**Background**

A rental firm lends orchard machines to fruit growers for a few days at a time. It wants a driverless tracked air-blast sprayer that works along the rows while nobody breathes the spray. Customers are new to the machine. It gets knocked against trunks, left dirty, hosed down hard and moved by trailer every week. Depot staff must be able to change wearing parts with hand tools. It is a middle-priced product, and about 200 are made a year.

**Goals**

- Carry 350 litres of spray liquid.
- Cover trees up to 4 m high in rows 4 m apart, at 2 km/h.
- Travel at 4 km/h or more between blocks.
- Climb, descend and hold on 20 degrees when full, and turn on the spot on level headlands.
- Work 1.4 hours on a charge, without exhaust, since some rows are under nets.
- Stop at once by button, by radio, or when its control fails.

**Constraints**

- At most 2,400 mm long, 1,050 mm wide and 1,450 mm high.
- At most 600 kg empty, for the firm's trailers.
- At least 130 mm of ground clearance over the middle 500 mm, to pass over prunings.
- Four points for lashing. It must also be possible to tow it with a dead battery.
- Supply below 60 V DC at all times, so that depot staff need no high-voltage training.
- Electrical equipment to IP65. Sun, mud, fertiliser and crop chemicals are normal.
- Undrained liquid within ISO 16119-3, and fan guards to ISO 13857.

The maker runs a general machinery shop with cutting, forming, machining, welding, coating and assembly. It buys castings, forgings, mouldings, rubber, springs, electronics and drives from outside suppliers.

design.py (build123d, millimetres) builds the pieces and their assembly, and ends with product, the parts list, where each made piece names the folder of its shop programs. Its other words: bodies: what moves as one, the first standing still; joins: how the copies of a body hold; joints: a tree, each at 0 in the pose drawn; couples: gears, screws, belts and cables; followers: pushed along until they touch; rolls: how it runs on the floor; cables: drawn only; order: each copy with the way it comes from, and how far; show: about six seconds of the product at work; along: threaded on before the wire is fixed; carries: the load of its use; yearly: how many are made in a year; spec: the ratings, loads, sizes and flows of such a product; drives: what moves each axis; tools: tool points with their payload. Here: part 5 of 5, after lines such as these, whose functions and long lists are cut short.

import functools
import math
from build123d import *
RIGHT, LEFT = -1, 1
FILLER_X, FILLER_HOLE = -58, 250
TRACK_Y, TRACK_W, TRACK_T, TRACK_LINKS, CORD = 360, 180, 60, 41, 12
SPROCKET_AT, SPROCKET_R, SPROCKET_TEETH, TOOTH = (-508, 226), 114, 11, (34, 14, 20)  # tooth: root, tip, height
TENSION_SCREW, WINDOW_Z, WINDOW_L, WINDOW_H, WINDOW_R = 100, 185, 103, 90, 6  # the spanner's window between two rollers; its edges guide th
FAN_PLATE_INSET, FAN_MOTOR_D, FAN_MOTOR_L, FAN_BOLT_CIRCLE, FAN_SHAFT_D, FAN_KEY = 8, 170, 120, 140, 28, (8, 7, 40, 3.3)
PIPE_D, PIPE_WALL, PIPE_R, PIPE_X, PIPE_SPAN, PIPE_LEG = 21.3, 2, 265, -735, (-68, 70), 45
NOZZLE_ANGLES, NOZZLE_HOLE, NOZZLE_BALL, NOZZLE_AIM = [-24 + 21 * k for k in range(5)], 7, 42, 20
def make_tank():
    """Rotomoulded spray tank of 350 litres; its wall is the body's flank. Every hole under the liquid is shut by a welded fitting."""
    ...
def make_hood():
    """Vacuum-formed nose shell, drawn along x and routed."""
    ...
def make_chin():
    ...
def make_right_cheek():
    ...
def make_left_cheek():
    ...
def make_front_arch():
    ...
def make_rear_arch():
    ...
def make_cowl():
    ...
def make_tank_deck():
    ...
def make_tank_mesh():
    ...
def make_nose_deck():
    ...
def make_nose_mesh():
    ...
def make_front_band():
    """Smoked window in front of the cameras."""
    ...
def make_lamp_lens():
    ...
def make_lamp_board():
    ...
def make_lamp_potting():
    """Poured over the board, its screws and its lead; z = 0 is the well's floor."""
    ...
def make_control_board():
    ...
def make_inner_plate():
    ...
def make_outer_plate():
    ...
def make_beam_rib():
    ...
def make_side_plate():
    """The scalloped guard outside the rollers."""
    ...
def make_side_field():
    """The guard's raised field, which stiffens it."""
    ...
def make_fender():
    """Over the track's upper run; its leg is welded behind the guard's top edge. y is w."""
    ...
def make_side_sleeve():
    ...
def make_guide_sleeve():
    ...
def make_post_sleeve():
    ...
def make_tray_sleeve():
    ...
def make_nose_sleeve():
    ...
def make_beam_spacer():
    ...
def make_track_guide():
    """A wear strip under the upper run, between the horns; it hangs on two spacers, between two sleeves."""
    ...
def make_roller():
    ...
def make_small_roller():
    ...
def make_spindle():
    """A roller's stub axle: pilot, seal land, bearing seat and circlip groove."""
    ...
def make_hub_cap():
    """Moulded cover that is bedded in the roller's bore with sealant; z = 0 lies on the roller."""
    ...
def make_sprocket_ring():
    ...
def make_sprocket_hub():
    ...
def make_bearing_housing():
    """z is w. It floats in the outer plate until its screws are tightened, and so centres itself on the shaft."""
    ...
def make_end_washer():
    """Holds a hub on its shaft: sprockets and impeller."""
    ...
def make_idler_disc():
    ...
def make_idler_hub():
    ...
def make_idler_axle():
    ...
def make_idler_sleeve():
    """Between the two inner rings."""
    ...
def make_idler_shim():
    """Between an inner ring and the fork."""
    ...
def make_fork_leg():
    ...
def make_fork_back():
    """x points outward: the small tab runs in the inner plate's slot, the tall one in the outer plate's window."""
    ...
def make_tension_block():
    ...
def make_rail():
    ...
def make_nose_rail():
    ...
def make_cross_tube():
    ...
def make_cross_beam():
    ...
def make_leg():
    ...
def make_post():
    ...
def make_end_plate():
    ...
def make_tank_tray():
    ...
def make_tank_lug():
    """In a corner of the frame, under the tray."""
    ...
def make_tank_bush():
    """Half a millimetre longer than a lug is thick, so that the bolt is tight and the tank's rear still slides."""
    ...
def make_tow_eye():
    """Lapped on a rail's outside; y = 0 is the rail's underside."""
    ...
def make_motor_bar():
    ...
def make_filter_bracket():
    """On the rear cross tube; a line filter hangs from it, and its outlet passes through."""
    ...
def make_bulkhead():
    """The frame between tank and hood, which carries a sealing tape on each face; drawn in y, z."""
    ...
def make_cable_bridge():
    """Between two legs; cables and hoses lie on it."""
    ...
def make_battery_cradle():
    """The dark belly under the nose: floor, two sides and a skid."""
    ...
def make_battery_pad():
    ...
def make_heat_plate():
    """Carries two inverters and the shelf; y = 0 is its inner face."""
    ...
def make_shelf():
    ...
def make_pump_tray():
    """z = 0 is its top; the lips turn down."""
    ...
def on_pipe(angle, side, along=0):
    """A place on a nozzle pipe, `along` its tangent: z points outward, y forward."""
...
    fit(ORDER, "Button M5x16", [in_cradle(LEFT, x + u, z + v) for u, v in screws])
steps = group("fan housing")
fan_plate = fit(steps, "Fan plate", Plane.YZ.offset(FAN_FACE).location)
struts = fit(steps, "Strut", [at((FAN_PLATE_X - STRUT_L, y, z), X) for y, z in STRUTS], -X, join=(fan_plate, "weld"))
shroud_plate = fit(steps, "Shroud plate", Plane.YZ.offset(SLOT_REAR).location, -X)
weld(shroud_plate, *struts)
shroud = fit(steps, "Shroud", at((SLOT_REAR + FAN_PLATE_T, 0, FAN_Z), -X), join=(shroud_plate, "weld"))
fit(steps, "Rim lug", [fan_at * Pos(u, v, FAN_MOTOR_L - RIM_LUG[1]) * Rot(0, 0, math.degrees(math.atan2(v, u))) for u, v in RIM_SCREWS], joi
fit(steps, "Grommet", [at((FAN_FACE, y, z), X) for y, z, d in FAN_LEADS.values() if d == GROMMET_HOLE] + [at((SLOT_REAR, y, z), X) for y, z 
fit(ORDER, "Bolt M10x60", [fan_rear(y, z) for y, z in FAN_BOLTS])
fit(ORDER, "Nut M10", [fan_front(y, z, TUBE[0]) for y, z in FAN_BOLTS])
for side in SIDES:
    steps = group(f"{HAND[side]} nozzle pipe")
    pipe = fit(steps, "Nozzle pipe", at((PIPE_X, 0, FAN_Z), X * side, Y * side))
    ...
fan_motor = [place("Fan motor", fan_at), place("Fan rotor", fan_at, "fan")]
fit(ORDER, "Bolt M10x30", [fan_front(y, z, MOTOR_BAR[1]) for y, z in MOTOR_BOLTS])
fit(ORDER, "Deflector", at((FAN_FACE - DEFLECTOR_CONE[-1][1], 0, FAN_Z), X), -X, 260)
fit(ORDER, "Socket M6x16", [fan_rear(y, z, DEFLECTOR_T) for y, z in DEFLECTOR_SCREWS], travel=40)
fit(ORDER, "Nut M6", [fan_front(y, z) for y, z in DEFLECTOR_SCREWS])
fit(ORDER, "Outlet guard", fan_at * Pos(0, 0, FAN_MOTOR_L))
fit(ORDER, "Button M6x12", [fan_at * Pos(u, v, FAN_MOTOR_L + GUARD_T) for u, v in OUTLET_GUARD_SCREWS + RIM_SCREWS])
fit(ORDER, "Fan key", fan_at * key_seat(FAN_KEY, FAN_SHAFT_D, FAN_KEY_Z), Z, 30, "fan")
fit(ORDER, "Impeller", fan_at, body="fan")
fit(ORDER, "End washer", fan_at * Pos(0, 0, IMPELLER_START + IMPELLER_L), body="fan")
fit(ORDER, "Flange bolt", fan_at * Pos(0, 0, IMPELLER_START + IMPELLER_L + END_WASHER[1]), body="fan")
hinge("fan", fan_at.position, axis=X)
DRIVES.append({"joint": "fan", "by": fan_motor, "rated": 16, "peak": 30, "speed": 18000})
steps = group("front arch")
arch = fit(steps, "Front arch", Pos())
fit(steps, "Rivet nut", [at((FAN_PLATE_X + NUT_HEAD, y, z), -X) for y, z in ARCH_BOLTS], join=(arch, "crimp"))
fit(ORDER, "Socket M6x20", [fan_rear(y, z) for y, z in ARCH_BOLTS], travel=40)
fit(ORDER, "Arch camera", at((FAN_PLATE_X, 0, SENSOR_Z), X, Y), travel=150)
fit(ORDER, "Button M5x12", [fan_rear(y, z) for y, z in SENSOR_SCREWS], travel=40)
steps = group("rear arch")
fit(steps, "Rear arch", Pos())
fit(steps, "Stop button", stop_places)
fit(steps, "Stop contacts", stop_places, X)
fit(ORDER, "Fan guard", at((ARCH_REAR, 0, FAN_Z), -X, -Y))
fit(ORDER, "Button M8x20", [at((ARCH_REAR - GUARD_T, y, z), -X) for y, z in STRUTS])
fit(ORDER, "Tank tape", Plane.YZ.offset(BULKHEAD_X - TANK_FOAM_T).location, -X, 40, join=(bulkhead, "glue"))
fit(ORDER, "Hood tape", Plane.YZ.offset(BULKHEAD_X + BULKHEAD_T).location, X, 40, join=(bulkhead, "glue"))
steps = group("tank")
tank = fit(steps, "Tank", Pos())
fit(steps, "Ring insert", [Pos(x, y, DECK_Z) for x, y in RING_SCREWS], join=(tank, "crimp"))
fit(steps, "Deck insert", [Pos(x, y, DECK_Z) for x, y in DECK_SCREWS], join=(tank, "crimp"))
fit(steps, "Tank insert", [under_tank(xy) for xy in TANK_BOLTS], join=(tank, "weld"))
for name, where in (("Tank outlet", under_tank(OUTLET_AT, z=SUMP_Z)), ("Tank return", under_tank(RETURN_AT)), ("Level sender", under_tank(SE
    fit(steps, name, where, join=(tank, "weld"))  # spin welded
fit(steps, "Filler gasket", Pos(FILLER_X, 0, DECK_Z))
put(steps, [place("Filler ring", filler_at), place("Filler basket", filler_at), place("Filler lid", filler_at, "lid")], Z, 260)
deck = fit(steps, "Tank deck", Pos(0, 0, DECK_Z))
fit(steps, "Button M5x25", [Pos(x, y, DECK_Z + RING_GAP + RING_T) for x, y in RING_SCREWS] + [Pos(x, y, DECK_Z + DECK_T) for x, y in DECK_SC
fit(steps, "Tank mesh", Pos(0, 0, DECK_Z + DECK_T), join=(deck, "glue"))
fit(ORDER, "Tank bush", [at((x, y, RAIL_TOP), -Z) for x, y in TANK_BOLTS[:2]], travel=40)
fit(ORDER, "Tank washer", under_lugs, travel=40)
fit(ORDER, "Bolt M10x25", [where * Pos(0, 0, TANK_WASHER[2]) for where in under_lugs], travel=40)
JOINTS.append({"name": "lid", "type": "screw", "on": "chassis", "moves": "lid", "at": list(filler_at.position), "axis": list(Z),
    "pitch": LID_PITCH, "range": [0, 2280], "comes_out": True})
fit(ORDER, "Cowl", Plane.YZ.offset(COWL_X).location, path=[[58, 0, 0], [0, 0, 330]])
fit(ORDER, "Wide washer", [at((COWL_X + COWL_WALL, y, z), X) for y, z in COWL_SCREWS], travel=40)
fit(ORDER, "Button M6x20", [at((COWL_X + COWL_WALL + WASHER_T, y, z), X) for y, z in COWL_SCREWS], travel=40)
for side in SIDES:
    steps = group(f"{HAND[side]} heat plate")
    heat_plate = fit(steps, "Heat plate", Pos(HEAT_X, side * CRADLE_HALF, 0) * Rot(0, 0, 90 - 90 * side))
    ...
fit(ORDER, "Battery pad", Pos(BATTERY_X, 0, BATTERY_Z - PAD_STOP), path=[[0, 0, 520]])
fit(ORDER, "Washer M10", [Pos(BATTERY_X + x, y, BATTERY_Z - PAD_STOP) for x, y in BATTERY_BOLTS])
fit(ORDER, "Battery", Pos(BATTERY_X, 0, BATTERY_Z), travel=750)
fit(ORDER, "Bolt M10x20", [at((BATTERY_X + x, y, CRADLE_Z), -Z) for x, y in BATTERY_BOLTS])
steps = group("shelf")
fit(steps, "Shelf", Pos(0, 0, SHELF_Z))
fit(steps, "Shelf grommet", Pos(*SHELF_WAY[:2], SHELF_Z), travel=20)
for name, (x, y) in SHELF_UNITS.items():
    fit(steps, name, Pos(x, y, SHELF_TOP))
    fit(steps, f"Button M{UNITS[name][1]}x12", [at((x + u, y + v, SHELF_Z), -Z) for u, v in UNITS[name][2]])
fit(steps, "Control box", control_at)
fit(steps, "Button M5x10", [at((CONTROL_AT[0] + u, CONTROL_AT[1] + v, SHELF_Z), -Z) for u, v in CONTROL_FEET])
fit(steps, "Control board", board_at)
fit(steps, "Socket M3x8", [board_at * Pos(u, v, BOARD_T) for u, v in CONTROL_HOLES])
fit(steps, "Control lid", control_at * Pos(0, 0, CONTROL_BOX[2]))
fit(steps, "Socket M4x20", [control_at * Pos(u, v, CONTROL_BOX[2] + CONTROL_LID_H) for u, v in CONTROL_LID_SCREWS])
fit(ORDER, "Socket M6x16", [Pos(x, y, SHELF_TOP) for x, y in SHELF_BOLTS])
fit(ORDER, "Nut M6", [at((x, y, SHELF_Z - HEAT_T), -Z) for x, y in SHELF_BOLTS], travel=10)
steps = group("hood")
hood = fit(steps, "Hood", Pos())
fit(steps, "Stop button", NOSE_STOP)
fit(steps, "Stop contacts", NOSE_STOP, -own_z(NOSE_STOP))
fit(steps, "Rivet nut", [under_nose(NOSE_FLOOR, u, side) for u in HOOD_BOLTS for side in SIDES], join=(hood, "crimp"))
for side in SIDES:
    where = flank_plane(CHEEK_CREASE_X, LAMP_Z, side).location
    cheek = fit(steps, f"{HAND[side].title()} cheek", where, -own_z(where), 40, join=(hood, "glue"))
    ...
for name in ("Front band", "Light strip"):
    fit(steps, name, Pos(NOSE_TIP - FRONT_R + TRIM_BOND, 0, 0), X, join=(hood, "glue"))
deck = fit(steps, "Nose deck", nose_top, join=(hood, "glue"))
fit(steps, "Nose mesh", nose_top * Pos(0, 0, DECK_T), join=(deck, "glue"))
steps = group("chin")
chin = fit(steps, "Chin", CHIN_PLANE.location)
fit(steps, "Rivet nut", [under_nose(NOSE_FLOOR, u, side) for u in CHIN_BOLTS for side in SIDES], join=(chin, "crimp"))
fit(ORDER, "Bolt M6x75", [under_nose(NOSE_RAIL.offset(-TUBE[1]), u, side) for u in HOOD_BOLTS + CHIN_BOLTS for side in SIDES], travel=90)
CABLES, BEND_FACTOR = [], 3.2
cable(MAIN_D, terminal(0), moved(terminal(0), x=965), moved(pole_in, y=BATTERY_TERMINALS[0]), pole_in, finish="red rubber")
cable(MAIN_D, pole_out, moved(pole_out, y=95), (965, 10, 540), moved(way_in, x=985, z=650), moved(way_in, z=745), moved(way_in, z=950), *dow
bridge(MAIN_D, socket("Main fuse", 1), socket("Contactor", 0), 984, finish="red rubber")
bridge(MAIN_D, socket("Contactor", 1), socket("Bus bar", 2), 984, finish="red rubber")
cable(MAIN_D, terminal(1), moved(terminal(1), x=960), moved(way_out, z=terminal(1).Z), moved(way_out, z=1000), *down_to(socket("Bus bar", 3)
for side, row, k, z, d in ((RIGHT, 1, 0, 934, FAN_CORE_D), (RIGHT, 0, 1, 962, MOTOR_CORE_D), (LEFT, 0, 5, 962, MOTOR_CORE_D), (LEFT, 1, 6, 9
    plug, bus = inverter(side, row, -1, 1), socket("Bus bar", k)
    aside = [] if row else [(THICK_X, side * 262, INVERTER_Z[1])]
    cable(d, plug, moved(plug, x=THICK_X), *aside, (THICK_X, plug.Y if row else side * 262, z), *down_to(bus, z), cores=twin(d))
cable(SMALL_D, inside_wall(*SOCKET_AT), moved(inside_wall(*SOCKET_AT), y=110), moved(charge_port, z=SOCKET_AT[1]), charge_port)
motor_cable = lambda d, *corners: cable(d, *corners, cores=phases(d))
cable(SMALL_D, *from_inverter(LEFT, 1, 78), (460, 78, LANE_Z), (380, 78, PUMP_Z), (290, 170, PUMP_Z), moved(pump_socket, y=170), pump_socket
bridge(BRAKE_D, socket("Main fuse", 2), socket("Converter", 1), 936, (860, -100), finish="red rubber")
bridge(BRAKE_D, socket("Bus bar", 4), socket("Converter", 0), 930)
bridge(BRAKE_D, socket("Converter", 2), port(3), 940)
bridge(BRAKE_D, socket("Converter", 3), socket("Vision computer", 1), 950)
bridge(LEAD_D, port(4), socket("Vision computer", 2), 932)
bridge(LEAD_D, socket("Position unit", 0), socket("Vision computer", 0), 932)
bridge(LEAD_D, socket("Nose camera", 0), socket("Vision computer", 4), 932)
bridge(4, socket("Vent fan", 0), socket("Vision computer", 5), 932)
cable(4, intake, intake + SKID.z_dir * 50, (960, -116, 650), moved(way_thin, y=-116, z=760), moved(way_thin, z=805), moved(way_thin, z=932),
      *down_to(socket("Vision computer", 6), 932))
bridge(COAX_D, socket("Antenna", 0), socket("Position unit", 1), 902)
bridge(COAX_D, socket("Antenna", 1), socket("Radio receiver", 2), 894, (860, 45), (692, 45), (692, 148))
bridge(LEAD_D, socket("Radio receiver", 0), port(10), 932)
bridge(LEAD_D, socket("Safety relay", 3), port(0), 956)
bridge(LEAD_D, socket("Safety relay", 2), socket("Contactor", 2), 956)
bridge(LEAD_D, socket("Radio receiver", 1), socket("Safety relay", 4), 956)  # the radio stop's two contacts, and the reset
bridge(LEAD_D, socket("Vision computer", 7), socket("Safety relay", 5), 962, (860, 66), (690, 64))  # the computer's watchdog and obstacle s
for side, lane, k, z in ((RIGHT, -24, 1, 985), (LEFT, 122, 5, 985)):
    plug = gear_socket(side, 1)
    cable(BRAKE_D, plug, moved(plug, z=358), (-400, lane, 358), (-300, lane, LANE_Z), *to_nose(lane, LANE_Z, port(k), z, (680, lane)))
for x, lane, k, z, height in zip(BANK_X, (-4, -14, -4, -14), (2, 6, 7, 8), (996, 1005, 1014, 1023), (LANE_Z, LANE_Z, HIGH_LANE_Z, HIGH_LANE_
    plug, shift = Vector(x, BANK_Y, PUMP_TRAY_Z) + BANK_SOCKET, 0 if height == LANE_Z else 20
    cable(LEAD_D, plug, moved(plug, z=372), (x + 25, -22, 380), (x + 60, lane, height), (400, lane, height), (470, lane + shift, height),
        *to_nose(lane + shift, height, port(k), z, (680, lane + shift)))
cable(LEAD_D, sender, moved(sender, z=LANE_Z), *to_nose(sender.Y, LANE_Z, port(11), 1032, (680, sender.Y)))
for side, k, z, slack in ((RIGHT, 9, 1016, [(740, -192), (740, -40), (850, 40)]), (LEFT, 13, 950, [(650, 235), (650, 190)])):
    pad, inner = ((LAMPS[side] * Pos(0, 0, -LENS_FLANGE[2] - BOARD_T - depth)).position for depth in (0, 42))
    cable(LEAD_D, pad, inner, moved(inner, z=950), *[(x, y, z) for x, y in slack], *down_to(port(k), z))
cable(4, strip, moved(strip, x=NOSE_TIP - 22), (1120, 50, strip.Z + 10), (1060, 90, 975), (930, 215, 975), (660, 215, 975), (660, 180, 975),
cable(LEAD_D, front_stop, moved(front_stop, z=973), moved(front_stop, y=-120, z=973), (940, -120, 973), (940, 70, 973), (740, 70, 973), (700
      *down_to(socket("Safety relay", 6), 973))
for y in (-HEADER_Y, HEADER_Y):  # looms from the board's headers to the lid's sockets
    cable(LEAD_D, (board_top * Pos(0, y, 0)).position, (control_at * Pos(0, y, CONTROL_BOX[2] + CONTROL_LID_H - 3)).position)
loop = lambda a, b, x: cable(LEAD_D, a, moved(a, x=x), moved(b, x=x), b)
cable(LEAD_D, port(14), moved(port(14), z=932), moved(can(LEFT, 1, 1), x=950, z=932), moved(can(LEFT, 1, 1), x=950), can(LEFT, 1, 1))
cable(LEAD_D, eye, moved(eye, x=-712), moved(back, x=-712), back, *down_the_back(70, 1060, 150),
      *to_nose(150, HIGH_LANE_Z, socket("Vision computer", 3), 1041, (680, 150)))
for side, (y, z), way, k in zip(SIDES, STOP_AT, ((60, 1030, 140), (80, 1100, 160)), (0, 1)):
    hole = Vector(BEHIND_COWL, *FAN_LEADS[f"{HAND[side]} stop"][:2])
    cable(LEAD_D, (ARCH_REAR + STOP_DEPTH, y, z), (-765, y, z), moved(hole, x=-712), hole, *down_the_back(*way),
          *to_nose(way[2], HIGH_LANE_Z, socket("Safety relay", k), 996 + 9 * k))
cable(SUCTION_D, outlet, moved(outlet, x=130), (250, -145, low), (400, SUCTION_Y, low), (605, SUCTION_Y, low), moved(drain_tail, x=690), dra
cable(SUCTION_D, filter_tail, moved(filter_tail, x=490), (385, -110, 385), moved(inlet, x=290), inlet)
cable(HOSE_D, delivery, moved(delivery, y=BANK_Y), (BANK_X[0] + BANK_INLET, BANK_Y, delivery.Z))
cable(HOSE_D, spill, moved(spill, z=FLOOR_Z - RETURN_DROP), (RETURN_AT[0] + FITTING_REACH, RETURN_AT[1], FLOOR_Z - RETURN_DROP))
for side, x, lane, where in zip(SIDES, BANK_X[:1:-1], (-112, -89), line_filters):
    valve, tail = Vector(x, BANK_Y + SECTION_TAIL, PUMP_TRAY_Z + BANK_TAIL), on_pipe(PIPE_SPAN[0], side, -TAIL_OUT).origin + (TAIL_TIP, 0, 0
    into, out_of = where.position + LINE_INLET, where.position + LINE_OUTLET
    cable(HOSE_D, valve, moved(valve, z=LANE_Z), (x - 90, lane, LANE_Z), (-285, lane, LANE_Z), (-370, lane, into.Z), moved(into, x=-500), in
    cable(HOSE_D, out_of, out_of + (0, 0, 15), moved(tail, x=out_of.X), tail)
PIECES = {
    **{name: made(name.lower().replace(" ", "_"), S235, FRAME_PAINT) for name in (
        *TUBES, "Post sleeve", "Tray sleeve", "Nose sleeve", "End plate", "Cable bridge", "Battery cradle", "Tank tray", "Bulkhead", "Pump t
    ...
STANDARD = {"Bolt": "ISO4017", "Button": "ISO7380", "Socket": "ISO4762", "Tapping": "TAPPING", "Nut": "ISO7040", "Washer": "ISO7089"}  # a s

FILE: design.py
PIECES |= {name: {"bought": f"{STANDARD[name.split()[0]]} {name.split()[1]}"} for name in PLACES if name not in PIECES}
for name in ("Button M8x75", "Washer M8", "Button M6x20", "Button M8x20", "Button M5x25"):  # screws that show are black
    PIECES[name]["finish"] = "blackened steel"


def copies(name, piece):
    return [where * piece for where in PLACES[name]]


if __name__ == "__main__":
    assembly = Compound(children=[
        *copies("Cross beam", make_cross_beam()),  # Cross beam
        *copies("End plate", make_end_plate()),  # End plate
        *copies("Leg", make_leg()),  # Leg
        *copies("Rail", make_rail()),  # Rail
        *copies("Nose rail", make_nose_rail()),  # Nose rail
        *copies("Tow eye", make_tow_eye()),  # Tow eye
        *copies("Nose sleeve", make_nose_sleeve()),  # Nose sleeve
        *copies("Tray sleeve", make_tray_sleeve()),  # Tray sleeve
        *copies("Cable bridge", make_cable_bridge()),  # Cable bridge
        *copies("Cross tube", make_cross_tube()),  # Cross tube
        *copies("Post", make_post()),  # Post
        *copies("Motor bar", make_motor_bar()),  # Motor bar
        *copies("Filter bracket", make_filter_bracket()),  # Filter bracket
        *copies("Tank lug", make_tank_lug()),  # Tank lug
        *copies("Battery cradle", make_battery_cradle()),  # Battery cradle
        *copies("Tank tray", make_tank_tray()),  # Tank tray
        *copies("Bulkhead", make_bulkhead()),  # Bulkhead
        *copies("Post sleeve", make_post_sleeve()),  # Post sleeve
        *copies("Rivet nut", make_rivet_nut()),  # Rivet nut
        *copies("Pressure filter", make_pressure_filter()),  # Pressure filter
        *copies("Button M6x16", make_button_screw(6, 16)),  # Button M6x16
        *copies("Intake fan", make_unit("Intake fan")),  # Intake fan
        *copies("Button M4x12", make_button_screw(4, 12)),  # Button M4x12
        *copies("Bearing housing", make_bearing_housing()),  # Bearing housing
        *copies("Hub bearing outer ring", make_hub_bearing_outer()),  # Hub bearing outer ring
        *copies("Hub bearing inner ring", make_hub_bearing_inner()),  # Hub bearing inner ring
        *copies("Inner plate", make_inner_plate()),  # Inner plate
        *copies("Beam rib", make_beam_rib()),  # Beam rib
        *copies("Spindle", make_spindle()),  # Spindle
        *copies("Flange bolt", make_flange_bolt()),  # Flange bolt
        *copies("Reducer case", make_reducer_case()),  # Reducer case
        *copies("Reducer output", make_reducer_output()),  # Reducer output
        *copies("Reducer sun", make_reducer_sun()),  # Reducer sun
        *copies("Motor housing", make_motor_housing()),  # Motor housing
        *copies("Motor stator", make_motor_stator()),  # Motor stator
        *copies("Motor rotor", make_motor_rotor()),  # Motor rotor
        *copies("Brake coil", make_brake_coil()),  # Brake coil
        *copies("Brake disc", make_brake_disc()),  # Brake disc
        *copies("Encoder", make_encoder()),  # Encoder
        *copies("Tail cap", make_tail_cap()),  # Tail cap
        *copies("Brake lever", make_brake_lever()),  # Brake lever
        *copies("Bolt M10x25", make_hex_bolt(10, 25)),  # Bolt M10x25
        *copies("Sprocket hub", make_sprocket_hub()),  # Sprocket hub
        *copies("Sprocket ring", make_sprocket_ring()),  # Sprocket ring
        *copies("Washer M10", make_washer(10)),  # Washer M10
        *copies("Bolt M10x30", make_hex_bolt(10, 30)),  # Bolt M10x30
        *copies("End washer", make_end_washer()),  # End washer
        *copies("Beam spacer", make_beam_spacer()),  # Beam spacer
        *copies("Bolt M12x25", make_hex_bolt(12, 25)),  # Bolt M12x25
        *copies("Bolt M12x35", make_hex_bolt(12, 35)),  # Bolt M12x35
        *copies("Nut M12", make_lock_nut(12)),  # Nut M12
        *copies("Guide sleeve", make_guide_sleeve()),  # Guide sleeve
        *copies("Track guide", make_track_guide()),  # Track guide
        *copies("Tension block", make_tension_block()),  # Tension block
        *copies("Tension nut", make_tension_nut()),  # Tension nut
        *copies("Tension screw", make_hex_bolt(20, TENSION_SCREW)),  # Tension screw
        *copies("Fork back", make_fork_back()),  # Fork back
        *copies("Fork leg", make_fork_leg()),  # Fork leg
        *copies("Idler hub", make_idler_hub()),  # Idler hub
        *copies("Idler disc", make_idler_disc()),  # Idler disc
        *copies("Bolt M8x25", make_hex_bolt(8, 25)),  # Bolt M8x25
        *copies("Bearing outer ring", make_bearing_outer()),  # Bearing outer ring
        *copies("Bearing inner ring", make_bearing_inner()),  # Bearing inner ring
        *copies("Idler sleeve", make_idler_sleeve()),  # Idler sleeve
        *copies("Idler shim", make_idler_shim()),  # Idler shim
        *copies("Idler axle", make_idler_axle()),  # Idler axle
        *copies("Outer plate", make_outer_plate()),  # Outer plate
        *copies("Button M8x20", make_button_screw(8, 20)),  # Button M8x20
        *copies("Small roller", make_small_roller()),  # Small roller
        *copies("Bore circlip", make_bore_circlip()),  # Bore circlip
        *copies("Lip seal", make_seal()),  # Lip seal
        *copies("Shaft circlip", make_shaft_circlip()),  # Shaft circlip
        *copies("End cap", make_end_cap()),  # End cap
        *copies("Roller", make_roller()),  # Roller
        *copies("Dark hub cap", make_hub_cap()),  # Dark hub cap
        *copies("Hub cap", make_hub_cap()),  # Hub cap
        *copies("Track", make_track()),  # Track
        *copies("Side plate", make_side_plate()),  # Side plate
        *copies("Side field", make_side_field()),  # Side field
        *copies("Side sleeve", make_side_sleeve()),  # Side sleeve
        *copies("Fender", make_fender()),  # Fender
        *copies("Washer M8", make_washer(8)),  # Washer M8
        *copies("Button M8x75", make_button_screw(8, 75)),  # Button M8x75
        *copies("Pump tray", make_pump_tray()),  # Pump tray
        *copies("Buffer", make_buffer()),  # Buffer
        *copies("Pump head", make_pump_head()),  # Pump head
        *copies("Pump crank", make_pump_crank()),  # Pump crank
        *copies("Pump motor", make_pump_motor()),  # Pump motor
        *copies("Pump stator", make_pump_stator()),  # Pump stator
        *copies("Pump rotor", make_pump_rotor()),  # Pump rotor
        *copies("Socket M6x20", make_socket_screw(6, 20)),  # Socket M6x20
        *copies("Bolt M8x12", make_hex_bolt(8, 12)),  # Bolt M8x12
        *copies("Regulator", make_regulator()),  # Regulator
        *copies("Flow meter", make_flow_meter()),  # Flow meter
        *copies("Section valve", make_section_valve()),  # Section valve
        *copies("End valve", make_end_valve()),  # End valve
        *copies("Bolt M8x75", make_hex_bolt(8, 75)),  # Bolt M8x75
        *copies("Nut M8", make_lock_nut(8)),  # Nut M8
        *copies("Clinch nut", make_clinch_nut()),  # Clinch nut
        *copies("Drain valve", make_drain_valve()),  # Drain valve
        *copies("Coupling", make_coupling()),  # Coupling
        *copies("Suction filter", make_suction_filter()),  # Suction filter
        *copies("Isolator", make_isolator()),  # Isolator
        *copies("Button M5x16", make_button_screw(5, 16)),  # Button M5x16
        *copies("Charge socket", make_charge_socket()),  # Charge socket
        *copies("Fan plate", make_fan_plate()),  # Fan plate
        *copies("Strut", make_strut()),  # Strut
        *copies("Shroud plate", make_shroud_plate()),  # Shroud plate
        *copies("Shroud", make_shroud()),  # Shroud
        *copies("Rim lug", make_rim_lug()),  # Rim lug
        *copies("Grommet", make_grommet()),  # Grommet
        *copies("Bolt M10x60", make_hex_bolt(10, 60)),  # Bolt M10x60
        *copies("Nut M10", make_lock_nut(10)),  # Nut M10
        *copies("Nozzle pipe", make_nozzle_pipe()),  # Nozzle pipe
        *copies("Pipe plug", make_pipe_plug()),  # Pipe plug
        *copies("Pipe tail", make_pipe_tail()),  # Pipe tail
        *copies("Pipe foot", make_pipe_foot()),  # Pipe foot
        *copies("Nozzle socket", make_nozzle_socket()),  # Nozzle socket
        *copies("Nozzle head", make_nozzle_head()),  # Nozzle head
        *copies("Nozzle body", make_nozzle_body()),  # Nozzle body
        *copies("Bolt M8x16", make_hex_bolt(8, 16)),  # Bolt M8x16
        *copies("Fan motor", make_fan_motor()),  # Fan motor
        *copies("Fan rotor", make_fan_rotor()),  # Fan rotor
        *copies("Deflector", make_deflector()),  # Deflector
        *copies("Socket M6x16", make_socket_screw(6, 16)),  # Socket M6x16
        *copies("Nut M6", make_lock_nut(6)),  # Nut M6
        *copies("Outlet guard", make_outlet_guard()),  # Outlet guard
        *copies("Button M6x12", make_button_screw(6, 12)),  # Button M6x12
        *copies("Fan key", make_key(FAN_KEY)),  # Fan key
        *copies("Impeller", make_impeller()),  # Impeller
        *copies("Front arch", make_front_arch()),  # Front arch
        *copies("Arch camera", make_arch_camera()),  # Arch camera
        *copies("Button M5x12", make_button_screw(5, 12)),  # Button M5x12
        *copies("Rear arch", make_rear_arch()),  # Rear arch
        *copies("Stop button", make_stop_button()),  # Stop button
        *copies("Stop contacts", make_stop_contacts()),  # Stop contacts
        *copies("Fan guard", make_fan_guard()),  # Fan guard
        *copies("Tank tape", make_tank_tape()),  # Tank tape
        *copies("Hood tape", make_hood_tape()),  # Hood tape
        *copies("Tank", make_tank()),  # Tank
        *copies("Ring insert", make_ring_insert()),  # Ring insert
        *copies("Deck insert", make_deck_insert()),  # Deck insert
        *copies("Tank insert", make_tank_insert()),  # Tank insert
        *copies("Tank outlet", make_tank_outlet()),  # Tank outlet
        *copies("Tank return", make_tank_return()),  # Tank return
        *copies("Level sender", make_level_sender()),  # Level sender
        *copies("Filler gasket", make_filler_gasket()),  # Filler gasket
        *copies("Filler ring", make_filler_ring()),  # Filler ring
        *copies("Filler basket", make_filler_basket()),  # Filler basket
        *copies("Filler lid", make_filler_lid()),  # Filler lid
        *copies("Tank deck", make_tank_deck()),  # Tank deck
        *copies("Button M5x25", make_button_screw(5, 25)),  # Button M5x25
        *copies("Tank mesh", make_tank_mesh()),  # Tank mesh
        *copies("Tank bush", make_tank_bush()),  # Tank bush
        *copies("Tank washer", make_tank_washer()),  # Tank washer
        *copies("Cowl", make_cowl()),  # Cowl
        *copies("Wide washer", make_wide_washer()),  # Wide washer
        *copies("Button M6x20", make_button_screw(6, 20)),  # Button M6x20
        *copies("Heat plate", make_heat_plate()),  # Heat plate
        *copies("Inverter", make_inverter()),  # Inverter
        *copies("Battery pad", make_battery_pad()),  # Battery pad
        *copies("Battery", make_battery()),  # Battery
        *copies("Bolt M10x20", make_hex_bolt(10, 20)),  # Bolt M10x20
        *copies("Shelf", make_shelf()),  # Shelf
        *copies("Shelf grommet", make_shelf_grommet()),  # Shelf grommet
        *copies("Main fuse", make_unit("Main fuse")),  # Main fuse
        *copies("Contactor", make_unit("Contactor")),  # Contactor
        *copies("Bus bar", make_unit("Bus bar")),  # Bus bar
        *copies("Converter", make_unit("Converter")),  # Converter
        *copies("Vision computer", make_unit("Vision computer")),  # Vision computer
        *copies("Safety relay", make_unit("Safety relay")),  # Safety relay
        *copies("Radio receiver", make_unit("Radio receiver")),  # Radio receiver
        *copies("Position unit", make_unit("Position unit")),  # Position unit
        *copies("Nose camera", make_unit("Nose camera")),  # Nose camera
        *copies("Vent fan", make_unit("Vent fan")),  # Vent fan
        *copies("Antenna", make_unit("Antenna")),  # Antenna
        *copies("Control box", make_control_box()),  # Control box
        *copies("Button M5x10", make_button_screw(5, 10)),  # Button M5x10
        *copies("Control board", make_control_board()),  # Control board
        *copies("Socket M3x8", make_socket_screw(3, 8)),  # Socket M3x8
        *copies("Control lid", make_control_lid()),  # Control lid
        *copies("Socket M4x20", make_socket_screw(4, 20)),  # Socket M4x20
        *copies("Hood", make_hood()),  # Hood
        *copies("Right cheek", make_right_cheek()),  # Right cheek
        *copies("Lamp lens", make_lamp_lens()),  # Lamp lens
        *copies("Lamp board", make_lamp_board()),  # Lamp board
        *copies("Tapping 2.9x9.5", make_tapping_screw(2.9, 9.5)),  # Tapping 2.9x9.5
        *copies("Lamp potting", make_lamp_potting()),  # Lamp potting
        *copies("Left cheek", make_left_cheek()),  # Left cheek
        *copies("Front band", make_front_band()),  # Front band
        *copies("Light strip", make_light_strip()),  # Light strip
        *copies("Nose deck", make_nose_deck()),  # Nose deck
        *copies("Nose mesh", make_nose_mesh()),  # Nose mesh
        *copies("Chin", make_chin()),  # Chin
        *copies("Bolt M6x75", make_hex_bolt(6, 75)),  # Bolt M6x75
    ])

SHOW_RUN = 1600
SHOW_TURN = round(math.degrees(SHOW_RUN / (SPROCKET_R + CORD)))

product = {
    "name": "Driverless tracked orchard sprayer",
    "yearly": 200,
    "pieces": PIECES,
    "bodies": BODIES,
    "joins": JOINS,
    "joints": JOINTS,
    "couples": COUPLES,
    "followers": FOLLOWERS,
    "drives": DRIVES,
    "rolls": {"along": [1, 0, 0], "wheels": []},
    "tools": [{"on": "Tank-1", "at": [FILLER_X, 0, 750], "payload_kg": 350}],
    "carries": [{"on": ["Tank tray-1"], "newtons": 3500}],

    # Rails
    #   51.2 V, 200 Ah pack; management, isolator, fuse and contactor bear 400 A, joined by 95 mm2. The drives draw 275 A rated and 345 A with both tracks at
    #   their peak (380 A near the end of a charge); with every peak at once, 460 A for seconds, against the pack's 600 A.
    #   Each inverter (150 A, 250 A peak) has two single cores from the bus bar and three to its motor: 25 mm2 for the fan, 16 mm2 for the tracks, silicone insulated.
    #   24 V, 15 A: converter on the fuse's 15 A branch, ahead of the contactor; it feeds the control board (4 A, fused at 6.3 A) and the vision computer (3.5 A).
    #   24 V safe, 4 A: the same rail behind the safety relay; it feeds the contactor's coil, both brakes and the section valves.
    # Loads
    #   Track motors, 3 kW, 65 A, 100 A peak: the lower inverters. Fan motor, 5 kW, 110 A, 206 A peak: upper right. Pump motor, 1.2 kW, 28 A, by 3 x 4 mm2: upper left.
    #   Brakes, 1 A each, and encoders: control board, one 8 mm cable a side. Section valves, regulator, flow meter, level sender, lamps,
    #   light strip and radio: control board, one M12 lead each. Both cameras, the position unit, the intake fan and the vent fan: vision computer.
    #   The antenna has one coaxial lead to the position unit and one to the radio. CAN joins computer, control board, radio, the four inverters and the battery.
    # Stop
    #   All three buttons, the radio's stop contacts and the computer's watchdog are wired to the safety relay, each by a lead of its own. Any of them opens it:
    #   the contactor drops, the brakes close and the valves shut. It closes again only on the radio's reset.
    # Heat
    #   The intake fan drives some 130 m3/h of outside air through the nose and out at the hood's vents and the cradle's open rear: 11 K for 460 W.
    #   The fan's inverter loses 150 W over 0.2 K/W, and so reaches 71 C on a day of 30 C.
    "cables": CABLES,
    "order": ORDER,
    "show": [{"move": {"fan": 720, "pump": 360}, "seconds": 1},
             {"light": True, "seconds": 0.5},
             {"move": {"roll": SHOW_RUN, **{f"{hand} sprocket": SHOW_TURN for hand in HAND.values()}, "fan": 3960, "pump": 1800}, "seconds": 4.5, "steady": True}],
    "spec": {"size": [2115, 940, 1290], "grams": 450000, "volts": 51.2, "ip": 65, "run_hours": 1.4,
             "loads": [{"in": "Tank-1", "bar": 0.1}, {"in": "Nozzle pipe-1", "bar": 20}],  # the lid is vented: the tank bears only its filling
             "flows": [{"of": "water", "bar": 5, "bore": 1, "in": list(on_pipe(PIPE_SPAN[0], RIGHT, -TAIL_OUT).origin + (TAIL_TIP - 3, 0, 0)),
                        "out": list(on_pipe(NOZZLE_ANGLES[0], RIGHT).offset(NOZZLE_BALL + 18).origin)}]},
}
